Notes from the visit to the rental and physiotherapy chain.

They want a powered hip exoskeleton: a battery-driven walking aid, worn on the hips and thighs, that helps older customers swing and push each leg on long walks and stairs. They expect to take 500 a year. To reach their rental price, parts and assembly should stay below 1,200 euros a set.

**Help.** Up to 38 N on each thigh, forward or backward, at mid-thigh, which is about 280 mm below the hip joint; and 12 N for as long as the person walks. It must keep up with a hip that turns at 350° a second. It has to follow the thigh from 30° back to 105° forward, so that people can sit, and let the leg go 25° outward and 10° inward. With the power off, the leg must swing freely.

**Fit.** It must suit people 150 to 190 cm tall with hips 330 to 370 mm wide. They will sit in armchairs with 550 mm between the arms, and no more than 70 mm may stand behind the back. Mass: 2.4 kg with the battery.

**Energy.** 4.5 hours on a charge. The customer changes the battery without tools and wants to take it into an aircraft cabin, so it must stay under 100 Wh. The shops already own chargers for 21.6 V lithium packs (25.2 V when full, 2 A, 5.5 × 2.1 mm plug), and these must fit.

**Surroundings.** Rain and sweat, IP54, and summer days up to 35 °C. Nothing that the wearer can touch may pass 43 °C. Whatever lies against the body must come off for washing, because the sets go from customer to customer.

**Safety.** One blow of a hand, the wearer's or a helper's, must end all help on both legs.

The designer's answer:

**What 38 N on a thigh asks of the hip**

38 N at 0.28 m is 10.6 N·m. The cuff can slide 15 mm lower, though, where 11 N·m would leave only 37 N, so I size each hip for a peak of 11.3 N·m. The lasting 12 N is 3.4 N·m; I take 4 N·m as the rating. The pelvis feels the same torque in reverse. In a stride one leg is pushed forward while the other is pushed back, so the two reactions wring whatever joins the hips.

**A flat drum on the hip axis**

The armchair leaves 275 mm from the body's middle. With the hips set at their widest, a drive starts 194 mm out, which leaves 81 mm. A slim motor with its gearbox in line, some 100 mm long, does not fit. Motors behind the back would share 70 mm with the battery and need a transmission round the hip. I choose a frameless outer-rotor motor, 65 mm across with a 7 mm stack, and build the gears in front of it. The drum is 80 mm across and 50 mm deep.

The motor gives 0.135 N·m/A. Driving directly, 11.3 N·m would take 84 A, and 84² × 0.72 Ω is 5.1 kW of heat. At 50:1 the hip would reach only 184° a second. One planetary stage with 10, 44 and 98 teeth gives 10.8:1. Then 8.4 A × 0.135 × 10.8 × 0.92 = 11.3 N·m, and the unloaded hip turns at 850° a second. The low ratio, without a brake, also lets the leg drive the motor backward when the power is off.

At peak, each of three planets takes 1.13 N·m / (3 × 2.5 mm) = 151 N from the sun on a 6 mm face, so sun and planets are hobbed from case-hardening steel. The carrier is the output. It runs in two 40 × 50 × 6 mm bearings side by side. With the leg upright, the cuff pushes 100 mm inboard of them, and hardest at its highest, with 11.3 N·m / 0.265 m = 43 N: 43 N × 100 mm over 6 mm is about 710 N on each. With the leg 15° inward, the cuff is 158 mm inboard and only 236 mm below the hip axis, and 48 N × 158 mm over 6 mm makes about 1,260 N, to be confirmed against the supplier's rating.

**Sideways freedom under the drum**

A hinge above the drum would swing the motor with the leg and bend its cable at every step. I put it 56 mm below the hip axis, in a fork of the output arm, so no cable crosses a turning axis. Polymer bushes in the strut turn on a stainless 6 mm pin. The strut's eye has two corners that meet the fork's roof at 30° outward and 15° inward.

**From the outside of the hip to the front of the thigh**

The strut starts flat beside the hip and ends flat in front of the thigh, so it twists through 90°. Milling it would start from a block of about 160 × 110 × 310 mm, nearly 15 kg of aluminium. The cost aim settles it: investment casting in A356, with only the eye machined and the rail's holes tapped. With the cuff at its lowest, the force acts 133 mm from the middle of the twist. At 5 mm thick, the strut would have a modulus of 66 mm³ there, and 38 N × 133 mm over that is 77 MPa at most, against a yield of some 165 MPa in the T6 state. It reverses at every step, though, and cast A356 endures only some 60 MPa of that. So the strut is 7 mm thick through the twist, where a modulus of 118 mm³ brings it down to 43 MPa.

Behind the strut, an acetal slider clicks along a rail by 15 mm up or down. The cuff plate pitches and rolls by 20° either way, so it lies flat on the thigh.

**Carrying the torque across the back**

Three frame sizes would each need their own moulds, so I make the width adjustable by 25 mm a side. Each waist arm is a hollow 35 × 11 mm extrusion. Being closed, it sees 11.3 N·m / (2 × 323 mm² × 1.2 mm) = 15 MPa; slit open along its length, it would see about 247 MPa. The same arm serves both sides, one turned upside down.

The moulded frame behind the back cannot join the arms: as an open 2 mm tray it would see about 100 MPa, near the strength of damp glass-filled nylon. An aluminium spine of closed section takes the torque, and the frame only holds it. A wing screw lifts a vee-shaped shoe under each arm. The shoe's pin enters one of six holes, 5 mm apart, and the vee takes out the play.

**Six cells in one row**

The shops' chargers fix six cells in series. At 4.5 Ah they hold 6 × 3.6 × 4.5 = 97 Wh. Standing in one row they make the whole back 61 mm deep; a second row, 23 mm further out, would make it 84 mm. The pack slides down under four hooks and clicks behind a catch, and a rib keeps an upturned pack out. Its pads stay dead until an enable contact finds the main board.

**Heat without vents**

Vents would let rain in. At 4 N·m the winding takes just under 3 A and makes 6.4 W. Drum, arm and bracket should shed about 0.45 W/K, which is 14 K above the air. A thermistor turns the torque down at 43 °C. This is one reason for metal housings. Foam gaskets, a sponge ring under the lid, slit grommets and sealed bearings keep water out.

**One harness a side, and a stop on the right hip**

A 4 mm six-core cable with power and data runs through each waist arm and down the neck to the driver in the drum. It goes in with its plugs on, through slots sized for them. A mushroom switch in a pod on the right hip holds both power transistors on; struck, it cuts both drives.

**Processes for 500 sets at 1,200 euros**

If a plain mould costs 6,000 euros, it adds 4 euros a set over three years, so frame, dock, lids and cuff plates are injection moulded. Struts and side brackets, both curved, are cast. Arms, spine, shoes and rails are cut from extrusions. Hip housing and output arm are milled, since motor and carrier need true seats. Housing, gears and gear case are the same for both sides. Pads are pressed foam; their cloth and the straps are cut flat and sewn. Motors, bearings, buckles, switch, cells and protection board are bought.

**Building and servicing**

Each drive is built on the bench: rotor into the housing, gearbox onto it, then arm, dome and driver. The harness is drawn through arm and bracket before the drive is screwed on. Both sides slide into the spine, the plugs go in and the dock cover closes the bay. Legs, cuffs, belt and battery follow. The belt halves hook on a pin and swing home onto tape; the pads come off by hand.

**Check against the note**

- 38 N: not shown yet. With the driver's limit at 11.3 N·m, it is 40 N with the cuff in the middle and 38 N at its lowest, but that assumes a gear efficiency of 0.92, which has to be measured. If it is lower, the driver's limit must rise above 8.4 A; the motor takes 10 A.
- 12 N lasting: by estimate met up to about 31 °C. At 35 °C about 10 N is left, so missed. The motor needs a longer stack; how long has to be worked out.
- 350° a second: met; full torque reaches about 600°.
- Thigh 30° back, 105° forward: met, with 35° and 120°.
- Sideways 25° outward: met, with 30°. 10° inward: the hinge allows 15°, but at the narrowest setting the cuffs meet before 10° unless the other leg makes room. Missed there. Thinner pads can't cure it: the drawn thighs, 165 mm wide with their middles 214 mm apart, leave 49 mm, and 280 mm × sin 10° takes all of that. The buyer must say whether 10° with the other leg moved aside is enough.
- Free leg without power: no brake; its drag is to be tested.
- Hips 330 to 370 mm: met, 326 to 376 mm inside the belt. The rigid frame cannot go narrower.
- 150 to 190 cm: to be tested on wearers. The thigh ring is drawn at an estimated girth of 535 mm, and its straps tighten it to about 390 mm.
- Armchair: met, 488 mm at the widest setting. Behind the back: met, 61 mm.
- 2.4 kg: missed. Battery 0.55, back 0.25 and two sides of 0.98 make an estimated 2.76 kg. Would the buyer take that, plus a little for longer motors and a thicker spine?
- 4.5 hours: leaves 21.6 W on average; to be tested.
- Under 100 Wh, charger, battery change without tools: met, with 97 Wh, six cells in series behind a 5.5 × 2.1 mm socket, and a catch worked by hand.
- IP54 and 43 °C: to be tested.
- Washing: the pads and the belt come off, but the two short front straps of each cuff are sewn round fixed pins and stay on. Missed for these. Those pins must be made to draw out by hand; what the fingers grip, and what keeps a pin in on a long walk, has to be worked out.
- Single stop: met while both power transistors are sound, since one switch holds them on. One that fails closed would keep its drive live after the blow, so a second cut-off for each drive has to be worked out before release.
- 1,200 euros: not costed. Castings, extrusions and pieces shared by both sides serve it.

Two weak spots remain. The corners at the spine's mouths may see about 154 MPa at peak torque. 6061 endures only some 95 MPa in reversal, so these need thicker walls, yet to be worked out. And a drive gives no help after switching on until the thigh has passed near standing or sitting, where a magnet tells it its position. Is that acceptable to the buyer? If not, the output needs a sensor that reads its whole range.

To the buyer: the model that follows doesn't have the longer motor stack, the thicker spine, the pins that draw out or the second cut-offs yet. The thicker spine and the second cut-offs hold up its release, since a crack, or help that a blow doesn't end, could make someone fall.

design.py (build123d, millimetres) builds the pieces and their assembly, and ends with product, the parts list, where each made piece names the folder of its shop programs. Its other words: bodies: what moves as one, the first standing still; joins: how the copies of a body hold; joints: a tree, each at 0 in the pose drawn; stops: copies that meet at the end of a range; couples: gears, screws, belts and cables; followers: pushed along until they touch; springs: their two ends; cables: drawn only; order: each copy with the way it comes from, and how far; show: about six seconds of the product at work; stands: false if it is held, hung or bolted down; mounted: what a wall, door or bench holds; slings: cloth or cord fast to two bodies; yearly: how many are made in a year; spec: the ratings, loads, sizes and flows of such a product; drives: what moves each axis. Part 1 of 4:

FILE: design.py
"""The wearer faces -x; the left hip is at -y."""
import math
from functools import cache
from itertools import accumulate, pairwise

from build123d import *


# ---- Skeleton
HIP_Z, DRUM_Y = 350, 169.5              # hip axis; zero of the drive's stack
NECK_LEAN, FLEXION = 22, 12             # the neck leans back; the thighs stand forward
HIP_FORWARD, HIP_BACK = 120, 35         # from standing
SWING_OUT, SWING_IN, SWIVEL = 30, 15, 20
WIDTH_TRAVEL, CUFF_TRAVEL = 25, 15
WAIST_Z, STRAP_Z = 437, 433
STRUT_X, CUFF_Y, CUFF_Z = -166.5, 107, 68   # rear face of the strut's foot; middle of the cuff
LEFT, RIGHT = -1, 1
SIDES = {LEFT: "left", RIGHT: "right"}
PITCH = {2: 0.4, 2.5: 0.45, 3: 0.5, 5: 0.8}     # ISO 261 coarse threads
LID_THREAD, CASE_THREAD, POST_THREAD, FLANGE_THREAD = (2, 4.8), (2.5, 6.8), (2.5, 4.6), (3, 6.3)    # size and depth
END_THREAD, RAIL_THREAD, NECK_THREAD = (3, 5), (2.5, 4.3), (3, 4.75)
TIGHT, BEARING_FIT = 0.02, 0.012         # under size of a seat that takes a pin, and of one that takes a needle bearing
SLIP, LEAD, SQUEEZE = 0.02, 0.3, 0.3     # play of a slip fit; lead-in chamfer; how far a grommet stands into its slot

# ---- Hip drive; z runs outward along the hip axis
DRUM_R, RIM_Z, SEAM_Z, BEVEL_H, BEVEL_ANGLE = 40, 1.5, 23, 6, 30
BEVEL_W = BEVEL_H * math.tan(math.radians(BEVEL_ANGLE))
NECK_W, NECK_Z, NECK_END, NECK_BLEND = 36, 14.5, 51, 14
LAP_L, LAP_Z, LAP_SLOT = 20, 7.5, 6.4           # half lap to the bracket
LAP_SCREWS = [(x, NECK_END + y) for x in (-9, 9) for y in (5.5, 14.5)]
LAP_PINS, LAP_PIN_D, LAP_PIN_L, LAP_PIN_DEPTH = [(x, NECK_END + LAP_L / 2) for x in (-12.8, 12.8)], 3, 8, 4.5     # they carry the lap's torque
HARNESS_D, HARNESS_POLES, HARNESS_Z = 4, 6, 5
BAY_R, BAY_Z, FLOOR_Z, MOTOR_BAY_R = 33.2, 7.5, 8.8, 38.2
SEAL_R, SEAL_CORD, SEAL_W, SEAL_DEPTH = 34.75, 1.5, 2, 1        # groove for a sponge ring 68 x 1.5, squeezed by a third
LID_Z, LID_WALL, LID_PCR, LID_ANGLES = -0.6, 1.3, 31.2, (45, 135, 225, 315)
DRIVER_R, DRIVER_T, DRIVER_Z, DRIVER_PCR, DRIVER_ANGLES = 28, 1.2, 6.1, 24.5, (30, 150, 270)
DRIVER_POST_R, DRIVER_WASHER = 2.2, (2.2, 5, 0.3)
INDEX_PCR, INDEX_ANGLE, INDEX_SENSOR, INDEX_MAGNET = 14.6, 270, (6, 13.4), (3, 2)       # Hall sensor on its spacer, in a vent of the floor
INDEX_MARKS, INDEX_SEAT = (10, 90), INDEX_MAGNET[0] + 0.2       # flexion, standing and sitting, at which a magnet of the carrier lies over it
DRIVER_FLAT, PHASE_PCR, PHASE_ANGLES, NTC_ANGLE = 23, 25, (180, 240, 300), 0    # on the board, which faces the lid
DRIVER_SOCKET, NTC_SPACING = (0, DRIVER_FLAT - 0.5), 3
WINDOW_PCR, WINDOW_D, VENT_PCR, VENT_D = 27.4, 9.5, 14.6, 7.2    # wire ways in the floor
HUB_R, HUB_BORE, ROTOR_BEARING, ROTOR_BEARING_Z = 9.6, 14, (8, 16, 5), 9.7      # bearing 688
ROTOR_SEAT = (ROTOR_BEARING[1] + SLIP) / 2                      # both outer rings are bonded, which keeps the rotor in when the hub is warm
HUB_TOP, STATOR_TUBE, STATOR_LEDGE = ROTOR_BEARING_Z + 2 * ROTOR_BEARING[2], 1.2, 0.8
STATOR_BORE, STATOR_D, STACK_Z, END_TURNS, SLOTS = 39, 59, (11, 18), 1.7, 36
STATOR_SEAT, STATOR_KEY = STATOR_BORE / 2 - 0.02, 4             # its key turns its leads to the windows
ROTOR_D, IRON_BORE, MAGNET_BORE, ROTOR_Z, POLES = 65, 62.6, 59.8, (10.5, 21), 42
SHAFT_END, DISC_Z, SENSOR_MAGNET = 7.9, (20.2, 21.6), (6, 2.5)
CLIP, CLIP_RING = (7.6, 1.1), (10.2, 1)                         # groove and ring of snap ring SW 8, which has no lugs
DISC_HOLE_PCR, DISC_HOLE_D = 19.5, 16
MODULE, SUN_TEETH, PLANET_TEETH, RING_TEETH, SHIFT, BACKLASH = 0.5, 10, 44, 98, 0.4, 0.04
RATIO, ORBIT = 1 + RING_TEETH / SUN_TEETH, MODULE * (SUN_TEETH + PLANET_TEETH) / 2
PLANET_ANGLES, POST_ANGLES = (0, 120, 240), (60, 180, 300)
SUN_SHANK, SUN_FOOT, PRESS, SUN_TIP = 4, 11.6, 0.03, 0.9        # it is pressed in dry; its tips are shortened to so many modules, and stay blunt
PLANET_Z, NEEDLE, PLANET_HOLE_PCR, PLANET_HOLE_D = 24.45, (3, 6.5, 6), 6.75, 4      # bearing HK0306
PLANET_TIP_R, PLANET_LEAD = MODULE * (PLANET_TEETH / 2 + 1 - SHIFT), 0.5
RING_D, RING_Z, RING_TIP_R, RING_PCR, RING_RIM_R = 60, 25.7, 24, 27.6, 26.5
RING_SEAT = RING_D / 2 - 0.01
OUTPUT_BEARING, OUTPUT_BEARING_Z = (40, 50, 6), 31.7            # bearing 6708
CASE_Z, CASE_FLANGE, CASE_PCR, CASE_ANGLES = 22, 2, 35.6, (60, 120, 240, 300)
CASE_DOWEL_ANGLE, CASE_DOWEL_L, CASE_DOWEL_DEPTH = 90, 8, 6.6
STOP_R, STOP_T, STOP_PAD, STOP_OVERRUN = 37.7, 8, (4, 2, 6), 5                      # the stops lie so far past the controller's limits
STOP_PAD_PCR, STOP_SWING = 34.6, (HIP_FORWARD + HIP_BACK) / 2 + STOP_OVERRUN
CASE_STEPS = ((31.1, 33.2), (29.5, 35.7), (26.4, 44.5))         # outside radius, up to z
CARRIER_Z, CARRIER_FACE, CARRIER_TOP, SHOULDER_R = 24.3, 30.6, 43.65, 21.1
SEAT_R, RELIEF_Z = 17.2, 43                                     # room for the tips of the dome's screws
POST_PCR, POST_D, PLATE_T, PLATE_BORE, PLANET_PIN_L = 17, 7.6, 2.28, 14, 14
PILOT_D, FLANGE_PCR, FLANGE_ANGLES, DOWEL_ANGLES = 20, 14.5, range(30, 390, 60), (0, 180)
POCKET_PCR, POCKET_ANGLES, POCKET_D, POCKET_DEPTH = 15, (60, 120, 240, 300), 7, 4
DOWEL_PCR, DOWEL_D, DOWEL_DEPTH, DOWEL_SLOT, PLANET_PIN_DEPTH = 15, 3, 4.6, 3.6, 6.4
OUTPUT_JOURNAL, OUTPUT_SEAT = (OUTPUT_BEARING[0] - SLIP) / 2, (OUTPUT_BEARING[1] + SLIP) / 2    # all four thin rings are bonded, whatever their width and warmth
FLANGE_Z = OUTPUT_BEARING_Z + 2 * OUTPUT_BEARING[2]
BAND_Z, WEB_Z = (23.5, 35.5), 46.2
ARM_INSIDE = ((38.5, 34), (31.7, 37), (27.2, 44.8))             # radius, up to z
ARM_OUTSIDE = ((33.1, 38.4), (28.5, WEB_Z))
LUG_R, LUG_W, LUG_Z, LUG_BLEND = 31.9, 6, 27, 1.7
SPIGOT_R, SPIGOT_BORE, SPIGOT_Z, SPIGOT_FLOOR = PILOT_D / 2 - 0.02, 17, 42, 45
LUG_ANGLE = 270 - (HIP_FORWARD - HIP_BACK) / 2 + NECK_LEAN
HINGE_X, HINGE_Y, HINGE_Z, EAR_R = 17, -56, 29.5, 6
FORK_W, FORK_GAP, FORK_ROOF, FORK_FLARE = 44, 31.2, 7, 1.5
WEB_POCKETS, WEB_POCKET_DEPTH = (((30.5, -26.5), (33, -38), (16.5, -38)), ((33, -39.5), (37, -46.5), (26.5, -46.5)), ((30.5, -39.5), (24, -46.5), (11, -39.5))), 2.5
PIN_D, PIN_HEAD, PIN_END = 6, (9, 1.2), 0.2 - FORK_W / 2        # the pin ends short, so that its screw clamps it to the fork
BUSH_D, BUSH_L, BUSH_FLANGE, EYE_L = 8, 10, (12, 1), 29          # bush to ISO 3547
EYE_STOCK, EYE_CUTTER = 0.6, 6.35                                # both ends of the eye are cast long and milled, which sets the hinge's 0.2 of end play
DOME_R, DOME_TOP_R, DOME_Z, DOME_WALL, DOME_TAIL = 39.2, 24, 49.3, 1.3, 9.5
TAIL_ANGLE = math.degrees(math.atan2(HINGE_X, -HINGE_Y))
CAP_D, CAP_Z, DOME_PCR, DOME_ANGLES = 42, 47.7, 18.5, (90, 210, 330)

# ---- Waist
BRACKET_T, BRACKET_TOP, BRACKET_BOTTOM = 13, 108, 68            # heights above the hip axis
NOSE_SKIN, REAR_SKIN = 2, 5.5
BRACKET_Y = DRUM_Y + RIM_Z + BRACKET_T / 2
FLAT_X, FRONT_R, FRONT_TURN, REAR_R, REAR_TURN = (8, 45), 73.5, 36, 93.5, 32
LATCH_SLOT, LATCH_H, LATCH_PIN_L, BELT_SWING = (74, 102), 25, 40, 10
LATCH_FLANGE, LATCH_BARB, LATCH_REACH = ((6.5, 2.4), (20, 1.4)), 0.35, 4      # place and thickness of either end of the flange under the strap
TOP_GROOVE, TOP_GROOVE_Z, SEAM_AT, GROOVE = (-36, 56), BRACKET_TOP - 4, 39, (0.8, 0.3)      # along the bracket, and across the waist arm
TUBE_H, TUBE_T, TUBE_R, TUBE_END_Y = 35, 11, 60, 22
TUBE_WALL, TUBE_EDGE, TUBE_BEVEL, TUBE_NOSE = 1.2, 2, 1.5, (2, 0.6)     # an extrusion that is clamped by its four bevels
TENON_L, TENON_GAP, TENON_WEB, TENON_SCREWS = 17, 6, 1.2, (9, 11.7)
TENON_NOSE, PLUG_WAY = 0.8, (16.2, 2.5)                                 # the harness's plug passes between tenon and arm
STOP_Y, STOP_SCREW, STOP_HEAD, LOCK_X = 30, (2.5, 4), 4.5, 75           # from the middle of the back
BELT_T, SHELL_T, BELT_TIP, PAD_SECTIONS = 8, 1, 36, 56      # foam and its cloth shell together
WING = ((0, 390, 457), (9, 386, 460), (70, 394, 460), (125, 399, 460), (190, 404, 461), (226, 404, 461), (239, 407, 458), (245, 415, 450), (247, 424, 441))     # along, bottom, top
WEBBING_T, WAIST_WEBBING, CUFF_WEBBING, BAR_D = 1.2, 38, 30, 3
BUCKLE_X, BUCKLE_Y, BUCKLE_SPAN, FRONT_STRAP_R = -106, 22, 56, 110
KEEPER_AT, KEEPER_H, KEEPER_WAY, LOOP_AT = 32, 3.8, 2.15, 68
FOLD_AT, FOLD_R, LAYER = 52, 1.8, WEBBING_T + 0.1               # the left strap's tail lies folded behind it, and lets the belt out by 210
LOCK_BAR_D, WAIST_LOCK, CUFF_LOCK = 2.4, (4.5, -3.5), (4.5, 1.7)        # the bar of a ladder lock, from the bar that the webbing runs round
COVER_SPAN, COVER_H, COVER_SEAM = (7.5, 27.5), 50.8, 2.4        # the cloth over the strap between latch and keeper: from, to, height, and width of its two seams
CREASES, CREASE_R, CREASE_DEPTH = (((186, 453), (149, 408)), ((46, 455), (46, 396))), 4, 0.8       # pressed into the wing's inner face; each end is along, height
TAPE_T, LUMBAR_TAPE, LUMBAR_TAPE_AT = 1, (25, 60), (45, -15)    # each half of a hook-and-loop tape; both lie in a pocket of the pad
ARM_TAPE_T, ARM_TAPE_H, ARM_TAPE_TURN, ARM_TAPE_AT, BELT_TAPE_AT = 2.6, 25, (14, 9.2), 24, 30       # between waist arm and belt: half its turn on each, and its middle
SWITCH_AT, SWITCH_D, SWITCH_L, SWITCH_LEAD_D = (32, 90), 12, 14, 2      # the stop, in the large window of the right bracket
POD_R, POD_H, POD_WALL, POD_EARS, POD_EAR = 13, 11, 2, ((-12, 13), (12, 13)), (7, 2.5)   # wide enough inside for the nut's socket
LUMBAR_T, BOLSTER_T = 7, 3
BOLSTERS = ((56, 11, 78, -33, 17), (-76, 11, -54, -33, 17), (36, 3, 48, -35, 10), (-46, 14, -31, -16, 10), (24, 13, 10, -3, 13),
            (8, -6, -12, 9, 11), (-6, -8, -20, -37, 14), (16, -22, 12, -34, 13))    # from, to, width

# ---- Lumbar frame and battery; x to the right hip, y up from the waist arms, z backward
FRAME_WALL, DRAFT = 2, 0.75
SPINE_W, SPINE_WALL, SPINE_PLAY, SPINE_RIB, RIB_X = 81.5, 1.75, 0.25, (10, 4.3), 66
SPINE_TOP, SPINE_ROOF, SPINE_FLOOR, SPINE_BOTTOM = 19.5, 17.8, -21.8, -24.2
SPINE_T = TUBE_T + 2 * (SPINE_PLAY + SPINE_WALL)
SPINE_BED, BED_PLAY = 1.5, 0.5                                  # the frame's plate is so thick under the spine, which has play at its ends and below
TUBE_Z, FRAME_DEPTH, RIB_Y = SPINE_BED + SPINE_T / 2, 16.6, SPINE_BOTTOM - SPINE_RIB[1]
SHOE_X, SHOE_W, SHOE_BOTTOM, SHOE_TOP, SHOE_LIP, SHOE_SEAT = (24.5, 81), 11.2, -20.5, -17.8, -16.5, (3, 7.2)
WIDTH_PIN, WIDTH_PIN_X, WIDTH_STEP, WIDTH_HOLE = (3, 4), 64, 5, (3.2, 1.2)      # the shoe's pin stands 1 deep in one of a row of blind holes in the arm's edge
LOCK_SCREW, LOCK_KNOB, LOCK_NUT = (5, 35), (10, 2.5, 22, 13, 4), (8, 4.7)       # the knob's collar and wings, each across and up to
LOCK_Y = SHOE_BOTTOM + (SHOE_SEAT[1] - LOCK_SCREW[0]) / 2 + 0.5 - LOCK_SCREW[1]     # its tip's chamfer lies in the shoe's countersink
LOCK_FREE, LOCK_NUT_Y, LOCK_FORK = 540, -32, (2, 12)            # the turn that frees the arm, after which the nut meets a fork of the dock cover
LOCK_LIFT = PITCH[LOCK_SCREW[0]] * LOCK_FREE / 360
FRAME_W, PLATE_W, FRAME_TOP, FRAME_STEP, PAD_BOTTOM = 84, 91, 25, -31, -55
BAY_W, BAY_TOP, FRAME_BOTTOM, BAY_WALL, EAR_W = 57.5, -25, -61, 2.6, 63.5       # the main board's sealed bay
GASKET_T, GASKET_Z, COVER_RIB = 2, FRAME_DEPTH - 1.35, (1, 1.5, 3.5)    # squeezed by a third; the rib's gap, width and height
COVER_SCREWS = [(s * x, y) for s in SIDES for x, y in ((30, 22.1), (76, 22.1), (60.4, -35.5), (60.4, -56.5))]
MAIN_SIZE, MAIN_AT, MAIN_Z, MAIN_T = (94, 29), (-6, -43.3), 7, 1.6
MAIN_HOLES = [(x, y) for x in (-43.5, 29) for y in (-11, 11)]
HARNESS_SOCKETS, SWITCH_SOCKET, SWITCH_POLES, PLUG_L = ((-3.5, -1.5, 0), (15.5, -1.5, 0)), (46.5, -8.6, -90), (4, 1.5), 3    # x, y, turn on the board
PLUG_Z, WAY_X, WAY_Z, WAY, SLOT_R = MAIN_Z + MAIN_T + 1, 6.5, 10.7, (21, 4.6), 3.5      # the harnesses' way from the bay into the spine, which passes their plugs
CONTACT_AT, CONTACT_SIZE, CONTACT_FOOT, CONTACT_FLANGE = (30, -42.6), (22, 8), (21, 5), (30, 16)
CONTACT_POLES, CONTACT_PITCH, CONTACT_POCKET = 5, 4.2, (2.6, 0.3)       # plus, plus, enable, minus, minus; the battery's pads lie so wide and deep between ribs
CONTACT_X, CONTACT_LEAF = [(k - CONTACT_POLES // 2) * CONTACT_PITCH for k in range(CONTACT_POLES)], (2, 0.2, 4.4, 8)   # the dock's leaves: width, thickness, and length and depth of their slots
LEAF_REACH = 1.3                                                # a free leaf's nose stands so far out of its block
DOCK_Z, DOCK_PLAY, HOOK_Y, HOOK_L, RAIL_W = FRAME_DEPTH + 2.2, 0.2, (8, -38), 16, 3.3
HOOK_RAMP, RAIL_RAMP = (3, 1), (6, 1)                           # length and height of the lead-ins
KEY_X, KEY_Y, KEY_W, KEY_H = -45, (-10, 6), 2.4, 0.8            # the rib that keeps an upturned battery out
CATCH_W, CATCH_ROOT, CATCH_BARB = 32, 2, 0.7
CONTACT_SEAL, CONTACT_GROOVE, LEAD_IN = (1.5, 3.5), 1.15, (32, 3, 0.9)  # the gaskets round the contacts, squeezed by a third
PACK_H, PACK_Y, PACK_T, PACK_WALL, PACK_LID, TUB_DRAFT = 77, -16.5, 32, 1.8, 2, 1
LID_FACE = DOCK_Z + DOCK_PLAY
TUB_Z, PACK_Z = LID_FACE + PACK_LID, LID_FACE + PACK_T
GRIP_W, GRIP_Z = 28, TUB_Z + 8.5
CELL_D, CELL_L, CELL_BUTTON, CELL_PITCH = 21.55, 70.2, (10, 0.4), 23    # six 21700 cells at their largest, with sleeve
CELL_X, CELL_RING = [(k - 2.5) * CELL_PITCH for k in range(6)], (11, 21, 0.3)       # a ring covers the can's shoulder round each positive button
LINK_W, LINK_T, LINK_TAB = 8, 0.2, (5, 14)
HOLDER_R, HOLDER_BORE, HOLDER_H, HOLDER_SEAT, HOLDER_DRAFT = 11.9, 21.65, 6, 0.3, 0.6   # a holder at either end of the cells, on a seat of the tub
HOLDER_CORE, HOLDER_STOP = (8.45, 4.4), (11, 4.5, 10.8, 0.9)    # place and size of the cores between the cells; length, from, to and thickness of the stops over them
CELL_Z, SHEET_SIZE = PACK_Z - PACK_WALL - HOLDER_SEAT - HOLDER_R, (122, 69, 0.5)
SHEET_Z = CELL_Z - HOLDER_R - SHEET_SIZE[2]
BMS_SIZE, BMS_PARTS, BMS_AT, PACK_POLES = (100, 20, 1.2), (80, 20, 3.4), (0, -13.5), (2, 1.5)       # its bare ends carry a socket each
LID_RIB, LID_RIB_AT = (10, 1.3), (49.5, 32)                     # four ribs of the lid keep the holders down, in the sheet's cut corners
PACK_VENT_X, PACK_VENT_D, PACK_VENT_STEP, MEMBRANE = 75, 4, 7, (8.5, 24, 0.3)           # three holes at either end of the back wall, away from the wearer
CHARGE_AT, CHARGE_D, GAUGE_AT, GAUGE_SIZE, GAUGE_HOLE = (2, 36), 8, (66, 28), (22, 11, 0.8), (4, 7)     # the gauge's hole passes its plug, and lies off its middle, clear of the cells

# ---- Strut: middle of its inner face, width, thickness, the way it faces, place and height of its crease
STRUT = ((-28.3, 194.7, 298.8, 25, 8.6, 90, 0.1, 1.2), (-31, 194.9, 289, 28, 8.2, 90, 0.15, 1.2), (-42, 196.9, 275, 30, 7.2, 91, 0.2, 1.3), (-64, 196.1, 250, 30, 7, 97, 0.25, 1.3),
         (-88, 191.4, 224, 30, 7, 107, 0.3, 1.2), (-114, 180.8, 196, 29, 7, 123, 0.3, 1), (-135, 163, 174, 28, 7, 142, 0.2, 0.7), (-152, 140, 149, 27, 7, 159, 0.1, 0.4),
         (-162, 121, 125, 26, 6.7, 172, 0, 0.3), (STRUT_X, 111, 104, 25, 6.5, 180, 0, 0.2), (STRUT_X, CUFF_Y, 70, 25, 6.5, 180, 0, 0.2), (STRUT_X, 106, 10, 24, 6.3, 180, 0, 0.2),
         (STRUT_X, 106, 3, 20, 5.8, 180, 0, 0.2), (STRUT_X, 106, 0, 11, 4.5, 180, 0, 0.2))
STRUT_EDGE, STRUT_SEAM = 1.3, (2, 23)       # a fine seam runs down the crease between these sections, to where the strut twists

# ---- Cuff; its origin is the swivel, x points into the thigh
PIVOT_OFFSET, RAIL_L, RAIL_STEM, RAIL_HEAD = 12.5, 70, (8, 2.2), (14, 2.3)
RAIL_FACE = RAIL_STEM[1] + RAIL_HEAD[1] - PIVOT_OFFSET
SLIDER_H, SLIDER_W, SLIDER_WEB, EAR_Y, BRIDGE_Z, SLIDER_DRAFT = 26, 19, -5.4, (4.1, 6.6), 6.5, 0.55
BALL_D, DETENT_Z, DETENT_STEP, DETENT_HOLE, SPRING_SEAT, RAIL_PLAY = 3, 9.5, 5, 2, -1.3, 0.15
BALL_X = RAIL_FACE + math.sqrt(BALL_D ** 2 - DETENT_HOLE ** 2) / 2
DETENT_SPRING, DETENT_SPRING_L = (0.45, 2.8, 4, 5.2), SPRING_SEAT - BALL_X - BALL_D / 2     # wire, outside, coils, free length
RAIL_SCREW_Z = SLIDER_H / 2 + CUFF_TRAVEL + 2.35
STUD_HEAD, STUD_FLANGE, STUD_JOURNAL, STUD_THREAD = (8, -3.5, 4), (18, 5.5), (6, 7.6), (3, 4)
STUD_WELL, STUD_BOSS = 10, (16, 9.4)                            # the screw's head lies sunk in a boss, under unbroken foam
CROSS_PIN_L, ROLL_POST_R, ROLL_POST_D, PIVOT_BORE, STUD_PLAY = 35, 17, 5, 3.1, 0.25
CUFF_R, CUFF_T, CUFF_TURN, CUFF_H, CUFF_END_H, CUFF_NOTCH = 66.75, 2.5, 44, 66, 55, 41
STRAP_PIN_L, STRAP_PIN_BORE = 50, 3.06
CUFF_CENTRE = STUD_FLANGE[1] + CUFF_T / 2 + CUFF_R
CUFF_PAD_T, CUFF_PAD = 6, ((0, -21, 21), (3, -26, 26), (14, -29, 29), (40, -31, 31))
THIGH_X, THIGH_R, THIGH_T, THIGH_TURN = 114, 85, 5, 88
THIGH_PAD = ((0, -17, 17), (4, -24, 24), (15, -33, 33), (35, -42, 42), (70, -48, 48), (130, -50, 50))
CUFF_BUCKLE_SPAN, BUCKLE_R, TAIL_TURN = 44, 93, 24              # how far a rear strap's tail reaches over the thigh pad
SEWN_FROM, SEWN_TO, STRAP_LIFT = 20, 50, 1.5    # a rear strap is sewn only between these angles from the pad's middle; its buckle draws back over the rest, to a girth of 390
CUFF_COLLAR, CUFF_TAPE = (48, 1.6, 2.5), (19, 8, 36)            # across, wall and face; the tape's middle and half its turn, and its height
BUCKLE_NOTCH = (11, 2.5)                                        # length and depth of the finger notches
SLIDER_AT, SLIDER_TAIL = 17, 29                                 # on the inner strap, from its buckle
OUTER_BUCKLE, INNER_BUCKLE = (106, 26), (102, 19)       # where the rear bar lies round the thigh, and how far the buckle turns in


# ================================================================ Plane geometry
def sin(a):
    return math.sin(math.radians(a))


def cos(a):
    return math.cos(math.radians(a))


def polar(r, a, z=0):
    return Vector(r * cos(a), r * sin(a), z)


def around(r, angles, z=0):
    return [polar(r, a, z) for a in angles]


def level(z):
    return Plane.XY.offset(z)


def course(*stops):
    """A path (start, heading, moves) that runs taut round circles (x, y, r); r > 0 turns left. A move is a length, or (angle, radius)."""
    legs = []
    for (x0, y0, r0), (x1, y1, r1) in pairwise(stops):
        d = math.hypot(x1 - x0, y1 - y0)
        legs.append((math.degrees(math.atan2(y1 - y0, x1 - x0) - math.asin((r1 - r0) / d)), math.sqrt(d * d - (r1 - r0) ** 2)))
    moves = [legs[0][1]]
    for (before, _), (after, length), (_, _, r) in zip(legs, legs[1:], stops[1:]):
        moves += [((after - before) % 360 if r > 0 else -((before - after) % 360), abs(r)), length]
    return Vector(*stops[0][:2]) + polar(stops[0][2], legs[0][0] - 90), legs[0][0], moves


def run(move):
    return math.radians(abs(move[0])) * move[1] if isinstance(move, tuple) else move


def length_of(path):
    return sum(map(run, path[2]))


def station(path, s, left=0):
    """Point and heading at the distance s along a path, shifted to its left."""
    point, heading, moves = path
    for move in moves:
        step = min(s, run(move))
        if isinstance(move, tuple):
            turn, r = move[0] * step / run(move), math.copysign(move[1], move[0])
            point, heading = point + polar(r, heading + 90) + polar(r, heading + turn - 90), heading + turn
        else:
            point = point + polar(step, heading)
        s -= step
    return point + polar(s, heading) + polar(left, heading + 90), heading


def place_on(path, s, left=0, z=0):
    point, heading = station(path, s, left)
    return Location((point.X, point.Y, z), (0, 0, heading))


def edges_of(path, left=0):
    marks = pairwise([0, *accumulate(map(run, path[2]))])
    spots = [[station(path, s, left)[0] for s in (a, (a + b) / 2, b)] for a, b in marks]
    return [Edge.make_three_point_arc(*p) if isinstance(move, tuple) else Edge.make_line(p[0], p[2]) for move, p in zip(path[2], spots)]


def upward(edges):
    face = Face(Wire(edges))
    return face if face.normal_at().Z > 0 else -face


def band(path, right, left):
    """The strip between two offsets of a path."""
    ends = [Edge.make_line(station(path, s, right)[0], station(path, s, left)[0]) for s in (0, length_of(path))]
    return upward([*edges_of(path, right), ends[1], *edges_of(path, left)[::-1], ends[0]])


def outline(*corners):
    """A polygon of corners (x, y) or (x, y, radius)."""
    points, ends, edges = [Vector(*c[:2]) for c in corners], [], []
    for k, (corner, p) in enumerate(zip(corners, points)):
        r, a, b = (*corner, 0)[2], (points[k - 1] - p).normalized(), (points[(k + 1) % len(points)] - p).normalized()
        half = a.get_angle(b) / 2
        reach = r * cos(half) / sin(half)
        ends.append((p + a * reach, p + (a + b).normalized() * (r / sin(half) - r), p + b * reach, r))
    for this, after in zip(ends, ends[1:] + ends[:1]):
        if this[3]:
            edges.append(Edge.make_three_point_arc(*this[:3]))
        edges.append(Edge.make_line(this[2], after[0]))
    return upward(edges)


def oblong(x0, x1, y0, y1, r=0):
    return outline((x0, y0, r), (x1, y0, r), (x1, y1, r), (x0, y1, r))


def mirrored(*half):
    return outline(*half, *((-x, *rest) for x, *rest in half[::-1]))


def blend(rows, count, gauge):
    """Rows at even steps on smooth curves that pass through the given rows and never overshoot; gauge counts the columns that measure a step."""
    steps = [math.dist(a[:gauge], b[:gauge]) for a, b in pairwise(rows)]
    rates = [[(v - u) / h for u, v in zip(a, b)] for (a, b), h in zip(pairwise(rows), steps)]
    slopes = [rates[0], *([2 * p * q / (p + q) if p * q > 0 else 0 for p, q in zip(a, b)] for a, b in pairwise(rates)), rates[-1]]
    out = []
    for i in range(count):
        s, k = i * sum(steps) / (count - 1), 0
        while k < len(steps) - 1 and s > steps[k]:
            s, k = s - steps[k], k + 1
        t, h = s / steps[k], steps[k]
        out.append([(1 + 2 * t) * (1 - t) ** 2 * a + t * (1 - t) ** 2 * h * p + t * t * (3 - 2 * t) * b + t * t * (t - 1) * h * q
                    for a, b, p, q in zip(rows[k], rows[k + 1], slopes[k], slopes[k + 1])])
    return out


def gear_outline(teeth, shift, thinner, tip=1.0, root=1.25):
    """Involute teeth of 20 degrees, the first along x."""
    pitch = MODULE * teeth / 2
    base, top, foot = pitch * cos(20), pitch + MODULE * (tip + shift), pitch - MODULE * (root - shift)
    involute = lambda r: math.degrees(math.tan(math.acos(base / r)) - math.acos(base / r))
    thick = MODULE * (math.pi / 2 + 2 * shift * sin(20) / cos(20)) - thinner
    half = lambda r: math.degrees(thick / 2 / pitch) + involute(pitch) - involute(max(r, base))
    start, edges = max(foot, base), []
    flank = (start, (start + top) / 2, top)
    for a in (k * 360 / teeth for k in range(teeth)):
        edges += [Edge.make_three_point_arc(*(polar(r, a + way * half(r)) for r in flank)) for way in (-1, 1)]
        edges += [Edge.make_line(polar(foot, a + way * half(foot)), polar(start, a + way * half(foot))) for way in (-1, 1) if start > foot]
        edges.append(Edge.make_line(polar(top, a - half(top)), polar(top, a + half(top))))
        edges.append(Edge.make_line(polar(foot, a + half(foot)), polar(foot, a + 360 / teeth - half(foot))))
    return upward(edges)


# ================================================================ Features that several pieces use
def turned(*profile):
    """A solid of revolution about z, from points (r, z)."""
    return Solid.revolve(Plane.XZ * outline(*profile), 360, Axis.Z)


def drill_point(d):
    return d / 2 * cos(59) / sin(59)


def drilled(d, depth):
    """A blind hole that goes down from z = 0."""
    return turned((0, 0), (d / 2, 0), (d / 2, -depth), (0, -depth - drill_point(d)))


def tap_drill(d, depth):
    """Diameter and depth of the drill for a blind thread."""
    return d - PITCH[d], depth + 1.5 * PITCH[d] + 0.1


def tapped(d, depth):
    core, deep = tap_drill(d, depth)
    return turned((0, 0), (d / 2, 0), (d / 2, -depth), (core / 2, -depth), (core / 2, -deep), (0, -deep - drill_point(core)))


def countersunk(d, hole, depth):
    """The seat of an ISO 10642 screw, down from z = 0."""
    return turned((0, 0.5), (1.12 * d, 0.5), (1.12 * d, 0), (hole / 2, hole / 2 - 1.12 * d), (hole / 2, -depth), (0, -depth))


def under(points):
    """Places at these points that look down."""
    return [Location(p, (180, 0, 0)) for p in points]


def pad(path, left, thickness, rows, edge=True):
    """A pad that stands along a path, shifted to its left; rows are (along, bottom, top). Foam has round edges; its cloth shell, square ones."""
    sections = []
    for s, bottom, top in blend(rows, PAD_SECTIONS, 3):
        point, heading = station(path, s, left)
        plane = Plane(point + Vector(0, 0, (bottom + top) / 2), x_dir=(0, 0, 1), z_dir=polar(1, heading))
        r = thickness / 2
        a = (top - bottom) / 2 - r * edge
        ends = [Edge.make_three_point_arc((k * a, -r), (k * (a + r), 0), (k * a, r)) if edge else Edge.make_line((k * a, -r), (k * a, r)) for k in (1, -1)]
        sections.append(plane * Wire([Edge.make_line((-a, -r), (a, -r)), ends[0], Edge.make_line((a, r), (-a, r)), ends[1]]))
    return Solid.make_loft(sections)


def shell_rows(rows, margin):
    """The rows of the cloth shell on a pad's flat face."""
    return [(s, bottom + margin, top - margin) for s, bottom, top in rows]


def both_ends(rows, path):
    """The rows of a pad that is the same from either end."""
    return [*rows[:-1], (length_of(path) / 2, *rows[-1][1:]), *((length_of(path) - s, a, b) for s, a, b in rows[-2::-1])]


def strap_path(stops, tails):
    """Webbing that runs round these circles; where an end has a tail, it loops round that bar and lies back on itself."""
    plain = course(*stops)
    first, last = (station(plain, s, math.copysign(LAYER, stops[1][2]))[0] for s in (tails[0], length_of(plain) - tails[1]))
    return course(*[(first.X, first.Y, 0)] * bool(tails[0]), *stops, (last.X, last.Y, 0))


def strap(path, width):
    with BuildPart() as webbing:
        extrude(band(path, -WEBBING_T / 2, WEBBING_T / 2), width / 2, both=True)
    return webbing.part


# ================================================================ Paths round the waist and the thigh
FRONT_TANGENT = Vector(FLAT_X[0], BRACKET_Y - FRONT_R) + polar(FRONT_R, 90 + FRONT_TURN)
BRACKET_PATH = (FRONT_TANGENT, FRONT_TURN, [(-FRONT_TURN, FRONT_R), FLAT_X[1] - FLAT_X[0], (-REAR_TURN, REAR_R)])
SHOULDER = station(BRACKET_PATH, length_of(BRACKET_PATH))[0]
TUBE_BEND = [TENON_L + 1, (REAR_TURN - 90, TUBE_R)]
TUBE_KNEE = station((SHOULDER, -REAR_TURN, TUBE_BEND), sum(map(run, TUBE_BEND)))[0]
TUBE_PATH = (SHOULDER, -REAR_TURN, [*TUBE_BEND, TUBE_KNEE.Y - TUBE_END_Y])
FRAME_X = TUBE_KNEE.X - TUBE_Z

BELT_INSET, WING_START = (BRACKET_T + BELT_T) / 2, 6
WING_PATH = (Vector(FLAT_X[1], BRACKET_Y - REAR_R) + polar(REAR_R - BELT_INSET, WING_START), 90 + WING_START,
             [(90 - WING_START, REAR_R - BELT_INSET), FLAT_X[1] - FLAT_X[0], (FRONT_TURN, FRONT_R - BELT_INSET), BELT_TIP, (8, FRONT_STRAP_R - (BELT_T + WEBBING_T) / 2)])
WING_ROWS = [(s, bottom - WAIST_Z, top - WAIST_Z) for s, bottom, top in WING]
BELT_SHELL_ROWS = shell_rows(WING_ROWS, 2.5)
LATCH_S = sum(map(run, WING_PATH[2][:3]))
LOOP_R = (BAR_D + WEBBING_T) / 2


def waist_strap_path(side):
    """From the latch's flange to the buckle. The right strap is sewn there; the left runs on through the ladder lock and is folded away."""
    (root, thick), _ = LATCH_FLANGE
    start = station(WING_PATH, LATCH_S + root, -(BELT_T + WEBBING_T) / 2 - thick)[0]
    centre = station(WING_PATH, LATCH_S + BELT_TIP, FRONT_STRAP_R - (BELT_T + WEBBING_T) / 2)[0]
    belly = lambda r: (centre.X, side * centre.Y, r)
    stops = [(start.X, side * start.Y, 0), belly(side * FRONT_STRAP_R), (BUCKLE_X, BUCKLE_Y + side * BUCKLE_SPAN / 2, side * LOOP_R)]
    if side == RIGHT:
        return strap_path(stops, (0, 14))
    plain, inside = course(*stops), FRONT_STRAP_R - LAYER
    fold, end = (station(plain, s, -LAYER - off)[0] for s, off in ((FOLD_AT, FOLD_R - 0.05), (length_of(plain) - 15, 2 * FOLD_R)))
    return course(*stops, belly(inside), (fold.X, fold.Y, FOLD_R), belly(2 * FOLD_R - inside), (end.X, end.Y, 0))


def strap_cover_path():
    """Across the belt: from one seam over the strap to the other."""
    r, low, high = 1.5 * SHELL_T, -SHELL_T / 2, -LATCH_FLANGE[0][1] - WEBBING_T - SHELL_T / 2
    half = [(COVER_H / 2, low, 0), (COVER_H / 2 - COVER_SEAM, low - r, -r), (WAIST_WEBBING / 2 + 0.2, high + r, r)]
    return course(*((-x, *rest) for x, *rest in half), *half[::-1])


def cuff_arc(centre, r, middle, turn):
    return Vector(centre, 0) + polar(r, middle - turn), middle - turn + 90, [(2 * turn, r)]


def buckle_bar(buckle, hand, forward=0):
    """A bar of the outer (1) or inner (-1) cuff buckle, so far forward of its rear one."""
    p = Vector(THIGH_X, 0) + polar(BUCKLE_R, buckle[0]) - polar(forward, buckle[1])
    return p.X, hand * p.Y, LOOP_R


def rear_strap_path():
    """Sewn to the back of the thigh pad's shell, it runs free over the pad's end, through the buckle's ladder lock and back over itself; its tail sets the girth."""
    lap, sewn = THIGH_R + THIGH_T / 2 + SHELL_T + WEBBING_T / 2, Vector(THIGH_X, 0)
    free = sewn + polar(STRAP_LIFT, SEWN_TO + 90)
    start, end = (centre + polar(r, turn) + polar(3, turn - 90) for centre, r, turn in ((sewn, lap, SEWN_FROM), (free, lap + LAYER, THIGH_TURN - TAIL_TURN)))
    return course((start.X, start.Y, 0), (sewn.X, sewn.Y, lap), (free.X, free.Y, lap), (*buckle_bar(OUTER_BUCKLE, 1)[:2], -LOOP_R), (free.X, free.Y, -lap - LAYER), (end.X, end.Y, 0))


CUFF_PATH = cuff_arc(CUFF_CENTRE, CUFF_R, 180, CUFF_TURN)
CUFF_PAD_PATH = cuff_arc(CUFF_CENTRE, CUFF_R - (CUFF_T + CUFF_PAD_T) / 2, 180, 37)
THIGH_PATH = cuff_arc(THIGH_X, THIGH_R, 0, THIGH_TURN)
STRAP_PINS = [station(CUFF_PATH, s)[0] for s in (0, length_of(CUFF_PATH))]
OUTER_STRAP_PATH = strap_path([buckle_bar(OUTER_BUCKLE, 1, CUFF_BUCKLE_SPAN), (STRAP_PINS[0].X, STRAP_PINS[0].Y, LOOP_R)], (12, 12))
INNER_STRAP_PATH = strap_path([(STRAP_PINS[1].X, STRAP_PINS[1].Y, LOOP_R), buckle_bar(INNER_BUCKLE, -1, CUFF_BUCKLE_SPAN)], (10, SLIDER_TAIL))
REAR_STRAP_PATH = rear_strap_path()
THIGH_SHELL_ROWS = shell_rows(both_ends(THIGH_PAD, THIGH_PATH), 2)


# ================================================================ Frames of the right (1) and left (-1) side
def leaning(side, lean):
    return Plane((0, side * DRUM_Y, HIP_Z), x_dir=(-side * cos(lean), 0, side * sin(lean)), z_dir=(0, side, 0)).location


def housing_at(side):
    return leaning(side, NECK_LEAN)


def arm_at(side):
    return leaning(side, FLEXION)


def carrier_angle(side):
    return side * (FLEXION - NECK_LEAN)


def rotor_at(side):
    return housing_at(side) * Rot(Z=RATIO * carrier_angle(side))


def planet_at(side, angle):
    return arm_at(side) * Rot(Z=angle) * Pos(ORBIT, 0, PLANET_Z) * Rot(Z=180 / PLANET_TEETH - (carrier_angle(side) + angle) * RING_TEETH / PLANET_TEETH)


def hinge_at(side):
    """On the side-swing axis; z points forward along the pin."""
    return arm_at(side) * Pos(side * HINGE_X, HINGE_Y, HINGE_Z) * Rot(Y=side * 90)


def foot_at(side):
    return Pos(STRUT_X, side * CUFF_Y, 0)


def swivel_at(side):
    return foot_at(side) * Pos(PIVOT_OFFSET, 0, CUFF_Z)


def handed(side):
    """A piece that is the same above and below serves the left side upside down."""
    return Rot(X=0 if side == RIGHT else 180)


def cuff_at(side):
    return swivel_at(side) * handed(side)


def waist_at(side, z=WAIST_Z):
    return Pos(0, 0, z) * handed(side)


PACK = Plane((FRAME_X, 0, WAIST_Z), x_dir=(0, 1, 0), z_dir=(1, 0, 0)).location
ALONG_X = Rot(Y=90)


# ================================================================ Hip drive
def with_bosses(r, pcr, boss_r, angles, blend_r):
    """A round room with bosses on its wall, blended for the cutter."""
    spread = math.degrees(math.acos(((r - blend_r) ** 2 + pcr ** 2 - (boss_r + blend_r) ** 2) / (2 * (r - blend_r) * pcr)))
    angles, edges = sorted(angles), []
    for a, after in zip(angles, [*angles[1:], angles[0] + 360]):
        centres = [polar(r - blend_r, a + way * spread) for way in (-1, 1)]
        feet = [c + (polar(pcr, a) - c).normalized() * blend_r for c in centres]
        for c, foot in zip(centres, feet):
            edges.append(Edge.make_three_point_arc(c.normalized() * r, c + (c.normalized() + (foot - c).normalized()).normalized() * blend_r, foot))
        edges.append(Edge.make_three_point_arc(feet[0], polar(pcr - boss_r, a), feet[1]))
        edges.append(Edge.make_three_point_arc(polar(r, a + spread), polar(r, (a + after) / 2), polar(r, after - spread)))
    return upward(edges)


def housing_outline(inset):
    """The drum, blended into its neck."""
    w, end, r = NECK_W / 2, NECK_END + LAP_L, DRUM_R + NECK_BLEND
    turn = math.degrees(math.acos((w + NECK_BLEND) / r))
    straight = end - r * sin(turn)
    path = (Vector(-w, end), 270, [straight, (-turn, NECK_BLEND), (180 + 2 * turn, DRUM_R), (-turn, NECK_BLEND), straight])
    return upward([*edges_of(path, inset), Edge.make_line((w - inset, end), (inset - w, end))])


def driver_bay():
    return with_bosses(BAY_R, LID_PCR, 2.4, LID_ANGLES, 3)


def motor_bay():
    return with_bosses(MOTOR_BAY_R, CASE_PCR, 2.4, (*CASE_ANGLES, CASE_DOWEL_ANGLE), 4.2)


def lap_slot():
    return oblong(-LAP_SLOT / 2, LAP_SLOT / 2, NECK_END, NECK_END + 2 * LAP_L, 2.1)


def harness_channel():
    """Open toward the body, so that the harness is laid in with its plug on."""
    return oblong(-LAP_SLOT / 2, LAP_SLOT / 2, BAY_R - 4, NECK_END + 4, 2.1)


def stator_keyway():
    half = STATOR_KEY / 2 + 0.15
    return oblong(-half, half, STATOR_SEAT - 5, STATOR_SEAT + 4, 2.1)


def dowel_slot(pcr, angle):
    """It clocks a piece that its pilot has centred, and leaves the dowel free along the radius."""
    with BuildSketch(mode=Mode.PRIVATE) as slot, PolarLocations(pcr, 1, angle):
        SlotOverall(DOWEL_SLOT, DOWEL_D + SLIP)
    return slot.sketch.face()

@cache
def make_hip_housing():
    with BuildPart() as housing:
        extrude(level(RIM_Z + BEVEL_H) * housing_outline(0), NECK_Z - RIM_Z - BEVEL_H)
        loft([level(RIM_Z) * housing_outline(BEVEL_W), level(RIM_Z + BEVEL_H) * housing_outline(0)], ruled=True)
        with BuildSketch(level(NECK_Z)):
            Circle(DRUM_R)
        extrude(amount=SEAM_Z - NECK_Z)
        # two prongs lap into the bracket, and the harness lies between them
        extrude(level(LAP_Z) * oblong(-NECK_W, NECK_W, NECK_END, NECK_END + 2 * LAP_L), NECK_Z, mode=Mode.SUBTRACT)
        extrude(lap_slot(), NECK_Z, mode=Mode.SUBTRACT)
        extrude(harness_channel(), BAY_Z, mode=Mode.SUBTRACT)
        with BuildSketch(), Locations(*LAP_PINS):
            Circle(LAP_PIN_D / 2)
        extrude(amount=LAP_Z, mode=Mode.SUBTRACT)
        with Locations(*under((x, y, RIM_Z) for x, y in LAP_SCREWS)):
            add(countersunk(3, 3.2, LAP_Z - RIM_Z), mode=Mode.SUBTRACT)
        # driver bay, with the board's three posts and the lid's seal groove
        extrude(level(RIM_Z) * driver_bay(), BAY_Z - RIM_Z, mode=Mode.SUBTRACT)
        with BuildSketch(level(DRIVER_Z)), Locations(*around(DRIVER_PCR, DRIVER_ANGLES)):
            Circle(DRIVER_POST_R)
        extrude(amount=BAY_Z - DRIVER_Z)
        with BuildSketch(level(RIM_Z)):
            Circle(SEAL_R + SEAL_W / 2)
            Circle(SEAL_R - SEAL_W / 2, mode=Mode.SUBTRACT)
        extrude(amount=SEAL_DEPTH, mode=Mode.SUBTRACT)
        # motor bay, with the stator's tube, the bearing hub and the gear case's register
        extrude(level(FLOOR_Z) * motor_bay(), CASE_Z - FLOOR_Z, mode=Mode.SUBTRACT)
        with BuildSketch(level(CASE_Z)):
            Circle(MOTOR_BAY_R)
        extrude(amount=SEAM_Z - CASE_Z, mode=Mode.SUBTRACT)
        tube, ledge = STATOR_SEAT - STATOR_TUBE, STATOR_SEAT + STATOR_LEDGE
        add(turned((tube, FLOOR_Z), (ledge, FLOOR_Z), (ledge, STACK_Z[0]), (STATOR_SEAT, STACK_Z[0]), (STATOR_SEAT, STACK_Z[1] - LEAD), (STATOR_SEAT - LEAD, STACK_Z[1]), (tube, STACK_Z[1])))
        extrude(level(STACK_Z[0]) * stator_keyway(), STACK_Z[1] - STACK_Z[0], mode=Mode.SUBTRACT)
        add(turned((0, FLOOR_Z), (HUB_R, FLOOR_Z), (HUB_R, HUB_TOP), (0, HUB_TOP)))
        add(turned((0, BAY_Z), (HUB_BORE / 2, BAY_Z), (HUB_BORE / 2, ROTOR_BEARING_Z), (ROTOR_SEAT, ROTOR_BEARING_Z), (ROTOR_SEAT, HUB_TOP - LEAD), (ROTOR_SEAT + LEAD, HUB_TOP), (0, HUB_TOP)), mode=Mode.SUBTRACT)
        with BuildSketch(level(BAY_Z)):
            with PolarLocations(WINDOW_PCR, 6):
                Circle(WINDOW_D / 2)
            with PolarLocations(VENT_PCR, 6, 30):
                Circle(VENT_D / 2)
        extrude(amount=FLOOR_Z - BAY_Z, mode=Mode.SUBTRACT)
        with BuildSketch(level(DRIVER_Z)), Locations(*around(DRIVER_PCR, DRIVER_ANGLES)):
            Circle(1)
        extrude(amount=FLOOR_Z - DRIVER_Z, mode=Mode.SUBTRACT)
        with Locations(*under(around(LID_PCR, LID_ANGLES, RIM_Z))):
            add(tapped(*LID_THREAD), mode=Mode.SUBTRACT)
        with Locations(*around(CASE_PCR, CASE_ANGLES, CASE_Z)):
            add(tapped(*CASE_THREAD), mode=Mode.SUBTRACT)
        with Locations(polar(CASE_PCR, CASE_DOWEL_ANGLE, CASE_Z)):
            add(drilled(DOWEL_D - TIGHT, CASE_DOWEL_DEPTH), mode=Mode.SUBTRACT)
    return housing.part


@cache
def make_inner_lid():
    inside, edge = LID_Z + LID_WALL, DRUM_R - BEVEL_W
    with BuildPart() as lid:
        add(turned((0, LID_Z + 0.25), (22, LID_Z + 0.25), (22.5, LID_Z), (edge - 1.2, LID_Z, 2.5), (edge, RIM_Z),
                   (LID_PCR - 2.4, RIM_Z), (LID_PCR - 3.4, inside), (0, inside)))
        with Locations(*under(around(LID_PCR, LID_ANGLES, LID_Z))):
            add(countersunk(2, 2.2, 3), mode=Mode.SUBTRACT)
    return lid.part


@cache
def make_driver_board():
    with BuildPart() as board:
        with BuildSketch():
            Circle(DRIVER_R)
            add(oblong(-DRIVER_R, DRIVER_R, DRIVER_FLAT, 2 * DRIVER_R), mode=Mode.SUBTRACT)
            with Locations(*around(DRIVER_PCR, DRIVER_ANGLES)):
                Circle(1.1, mode=Mode.SUBTRACT)
        extrude(amount=DRIVER_T)
    return board.part


# The journal is bonded in its bearings and 0.02 under size, most of which the pressed sun swells it by
ROTOR_JOURNAL, ROTOR_SPIGOT, MAGNET_SEAT = ROTOR_BEARING[0] / 2 - 0.01, IRON_BORE / 2 - 0.02, SENSOR_MAGNET[0] + 0.1
ROTOR_OUTSIDE = [(ROTOR_JOURNAL - 0.2, SHAFT_END), (ROTOR_JOURNAL, SHAFT_END + 0.2), (ROTOR_JOURNAL, HUB_TOP), (5.1, HUB_TOP), (5.1, DISC_Z[0]),
                 (ROTOR_SPIGOT - LEAD, DISC_Z[0]), (ROTOR_SPIGOT, DISC_Z[0] + LEAD), (ROTOR_SPIGOT, ROTOR_Z[1]), (ROTOR_D / 2, ROTOR_Z[1])]


@cache
def make_rotor_hub():
    journal, groove, pocket, floor = ROTOR_BEARING[0] / 2, CLIP[0] / 2, MAGNET_SEAT / 2, SHAFT_END + SENSOR_MAGNET[1]
    with BuildPart() as hub:
        add(turned((pocket, SHAFT_END), *ROTOR_OUTSIDE, (ROTOR_D / 2, DISC_Z[1]), (SUN_SHANK / 2, DISC_Z[1]), (SUN_SHANK / 2, floor), (pocket, floor)))
        with BuildSketch(level(ROTOR_BEARING_Z)):
            Circle(journal + 1)
            Circle(groove, mode=Mode.SUBTRACT)
        extrude(amount=-CLIP[1], mode=Mode.SUBTRACT)
        with BuildSketch(level(DISC_Z[0])), PolarLocations(DISC_HOLE_PCR, 6):
            Circle(DISC_HOLE_D / 2)
        extrude(amount=DISC_Z[1] - DISC_Z[0], mode=Mode.SUBTRACT)
    return hub.part


@cache
def make_sun_gear():
    r = (SUN_SHANK + PRESS) / 2
    with BuildPart() as sun:
        extrude(level(DISC_Z[1]) * gear_outline(SUN_TEETH, SHIFT, BACKLASH, SUN_TIP), CARRIER_FACE - DISC_Z[1])
        add(turned((0, SUN_FOOT), (r - 0.3, SUN_FOOT), (r, SUN_FOOT + 0.3), (r, DISC_Z[1]), (0, DISC_Z[1])))
    return sun.part


@cache
def make_planet_gear():
    """Its lower end leads in the needle bearing, the ring gear and the sun."""
    bore, tip = (NEEDLE[1] - BEARING_FIT) / 2, PLANET_TIP_R
    with BuildPart() as planet:
        with BuildSketch():
            add(gear_outline(PLANET_TEETH, -SHIFT, BACKLASH))
            Circle(bore, mode=Mode.SUBTRACT)
            with PolarLocations(PLANET_HOLE_PCR, 6):
                Circle(PLANET_HOLE_D / 2, mode=Mode.SUBTRACT)
        extrude(amount=NEEDLE[2])
        add(turned((tip - PLANET_LEAD - 1, -1), (tip + 1, -1), (tip + 1, PLANET_LEAD + 1)), mode=Mode.SUBTRACT)
        add(turned((0, 0), (bore + LEAD, 0), (0, bore + LEAD)), mode=Mode.SUBTRACT)
    return planet.part


def ring_spaces():
    """What the broach takes out of the ring gear."""
    return Rot(Z=180 / RING_TEETH) * gear_outline(RING_TEETH, -SHIFT, -BACKLASH, 1.25, RING_TEETH / 2 - SHIFT - RING_TIP_R / MODULE)


def ring_scallop():
    """The relief between two of the ring gear's six lugs."""
    with BuildSketch(mode=Mode.PRIVATE) as relief:
        add(outline((0, 0), tuple(polar(45, 5.5))[:2], tuple(polar(45, 54.5))[:2]))
        Circle(RING_RIM_R, mode=Mode.SUBTRACT)
        fillet([v for v in relief.vertices() if Vector(v).length < RING_D / 2], 3)
    return relief.sketch.face()


def ring_outline(stock=0.0):
    with BuildSketch(mode=Mode.PRIVATE) as lugs:
        Circle(RING_SEAT + stock)
        with PolarLocations(0, 6):
            add(ring_scallop(), mode=Mode.SUBTRACT)
    return lugs.sketch.face()


@cache
def make_ring_gear():
    with BuildPart() as ring:
        with BuildSketch():
            add(ring_outline())
            with PolarLocations(RING_PCR, 6):
                Circle(1.1, mode=Mode.SUBTRACT)
            add(ring_spaces(), mode=Mode.SUBTRACT)
        extrude(amount=OUTPUT_BEARING_Z - RING_Z)
    return ring.part


def gear_case_profile():
    """Its outside from the top down, and its inside from the flange up."""
    (wall, a), (shoulder, b), (seat, top) = CASE_STEPS
    bore, rim, flange = OUTPUT_SEAT, MOTOR_BAY_R - 0.02, CASE_Z + CASE_FLANGE
    return ([(seat, top), (seat, b), (shoulder, b), (shoulder, a), (wall, a), (wall, flange), (rim, flange), (rim, CASE_Z + LEAD), (rim - LEAD, CASE_Z)],
            [(RING_D / 2 + 0.4, CASE_Z), (RING_D / 2, CASE_Z + 0.4), (RING_D / 2, OUTPUT_BEARING_Z), (bore + LEAD, OUTPUT_BEARING_Z), (bore, OUTPUT_BEARING_Z + LEAD),
             (bore, FLANGE_Z), (bore - 1.3, FLANGE_Z), (bore - 1.3, top)])


def at_stop(way):
    """Along the lug's middle where it meets the one (1) or the other (-1) stop."""
    return Rot(Z=270 + way * STOP_SWING)


def stop_outline():
    """The gear case's wall with its two solid stops, whose pads take the lug flat."""
    wall, face = CASE_STEPS[0][0], LUG_W / 2 + STOP_PAD[1]
    with BuildSketch(mode=Mode.PRIVATE) as stops:
        for way in (-1, 1):
            add(at_stop(way) * oblong(0, DRUM_R, *sorted((way * face, way * (face + STOP_T)))))
        with Locations(Rot(Z=90)):
            Circle(STOP_R, mode=Mode.INTERSECT)
            Circle(wall)
        fillet([v for v in stops.vertices() if abs(v.Y) < wall / 2 and Vector(v).length < wall + 1], 2.1)
    return stops.sketch.face()


@cache
def make_gear_case():
    outside, inside = gear_case_profile()
    with BuildPart() as case:
        with BuildSketch(level(CASE_Z + CASE_FLANGE)):
            add(stop_outline())
            Circle(RING_D / 2, mode=Mode.SUBTRACT)
        extrude(amount=CASE_STEPS[0][1] - CASE_Z - CASE_FLANGE)
        add(turned(*outside, *inside))
        with BuildSketch(level(CASE_Z)):
            add(dowel_slot(CASE_PCR, CASE_DOWEL_ANGLE))
            with Locations(*around(CASE_PCR, CASE_ANGLES)):
                Circle(1.35)
        extrude(amount=CASE_FLANGE, mode=Mode.SUBTRACT)
        with BuildSketch(level(OUTPUT_BEARING_Z)), PolarLocations(RING_PCR, 6):
            Circle(1)
        extrude(amount=CASE_STEPS[1][1] - OUTPUT_BEARING_Z, mode=Mode.SUBTRACT)
    return case.part


CARRIER_OUTSIDE = [(SEAT_R, CARRIER_TOP), (SEAT_R, RELIEF_Z), (OUTPUT_JOURNAL - 0.4, RELIEF_Z), (OUTPUT_JOURNAL, RELIEF_Z - 0.4), (OUTPUT_JOURNAL, OUTPUT_BEARING_Z), (SHOULDER_R, OUTPUT_BEARING_Z)]


@cache
def make_carrier():
    bore = PILOT_D / 2
    with BuildPart() as carrier:
        add(turned(*CARRIER_OUTSIDE, (SHOULDER_R, CARRIER_FACE), (bore, CARRIER_FACE), (bore, CARRIER_TOP - 0.3), (bore + 0.3, CARRIER_TOP)))
        with BuildSketch(level(CARRIER_Z)), Locations(*around(POST_PCR, POST_ANGLES)):
            Circle(POST_D / 2)
        extrude(amount=CARRIER_FACE - CARRIER_Z)
        with Locations(*under(around(POST_PCR, POST_ANGLES, CARRIER_Z))):
            add(tapped(*POST_THREAD), mode=Mode.SUBTRACT)
        with Locations(*under(around(ORBIT, PLANET_ANGLES, CARRIER_FACE))):
            add(drilled(NEEDLE[0] - TIGHT, PLANET_PIN_DEPTH), mode=Mode.SUBTRACT)
        with Locations(*around(FLANGE_PCR, FLANGE_ANGLES, CARRIER_TOP)):
            add(tapped(*FLANGE_THREAD), mode=Mode.SUBTRACT)
        with Locations(*around(DOWEL_PCR, DOWEL_ANGLES, CARRIER_TOP)):
            add(drilled(DOWEL_D - TIGHT, DOWEL_DEPTH), mode=Mode.SUBTRACT)
        with Locations(*around(POCKET_PCR, POCKET_ANGLES, CARRIER_TOP)):
            add(drilled(POCKET_D, POCKET_DEPTH), mode=Mode.SUBTRACT)
    return carrier.part


def carrier_plate_outline():
    return outline(*((*tuple(polar(r, a))[:2], 5) for k in PLANET_ANGLES for r, a in ((ORBIT + 6, k), (POST_PCR + 6, k + 60))))


def index_marks(side):
    """The seats of that side's index magnets in the carrier plate, which has them for both sides."""
    return around(INDEX_PCR, [INDEX_ANGLE - side * (flexion - NECK_LEAN) for flexion in INDEX_MARKS])


@cache
def make_carrier_plate():
    with BuildPart() as plate:
        with BuildSketch():
            add(carrier_plate_outline())
            Circle(PLATE_BORE / 2, mode=Mode.SUBTRACT)
            with Locations(*around(ORBIT, PLANET_ANGLES)):
                Circle((NEEDLE[0] + SLIP) / 2, mode=Mode.SUBTRACT)
            with Locations(*index_marks(LEFT), *index_marks(RIGHT)):
                Circle(INDEX_SEAT / 2, mode=Mode.SUBTRACT)
        extrude(amount=PLATE_T)
        with Locations(*under(around(POST_PCR, POST_ANGLES))):
            add(countersunk(2.5, 2.7, PLATE_T), mode=Mode.SUBTRACT)
    return plate.part


def arm_outline():
    """The band round the gear case, drawn out to the fork."""
    front, rear, end = HINGE_X + FORK_W / 2, HINGE_X - FORK_W / 2, HINGE_Y - EAR_R
    path = course((front, end, 0), (front - 8, -48, 8), (40.5, -29, -8), (0, 0, DRUM_R), (rear - 18, -54, -18), (rear, end, 0))
    return upward([*edges_of(path), Edge.make_line((rear, end), (front, end))])


def fork_gap():
    """Its mouth is flared, and leads the strut's bushes in."""
    half, mouth = FORK_GAP / 2, HINGE_Y - EAR_R
    return Pos(HINGE_X, 0) * mirrored((half + FORK_FLARE, mouth - 2 * EAR_R, 1.6), (half + FORK_FLARE, mouth - FORK_FLARE, 1.6), (half, mouth + FORK_FLARE), (half, HINGE_Y + FORK_ROOF, 1.6))


def lug_room():
    """Inside the band, with the lug that meets the stops."""
    with BuildSketch(mode=Mode.PRIVATE) as room, Locations(Rot(Z=LUG_ANGLE)):
        Circle(ARM_INSIDE[0][0])
        add(oblong(LUG_R, 2 * DRUM_R, -LUG_W / 2, LUG_W / 2, 0.5), mode=Mode.SUBTRACT)
        fillet([v for v in room.vertices() if Vector(v).length > LUG_R + 2], LUG_BLEND)
    return room.sketch.face()


def web_pockets():
    return [outline(*((x, y, 1.1) for x, y in corners)) for corners in WEB_POCKETS]
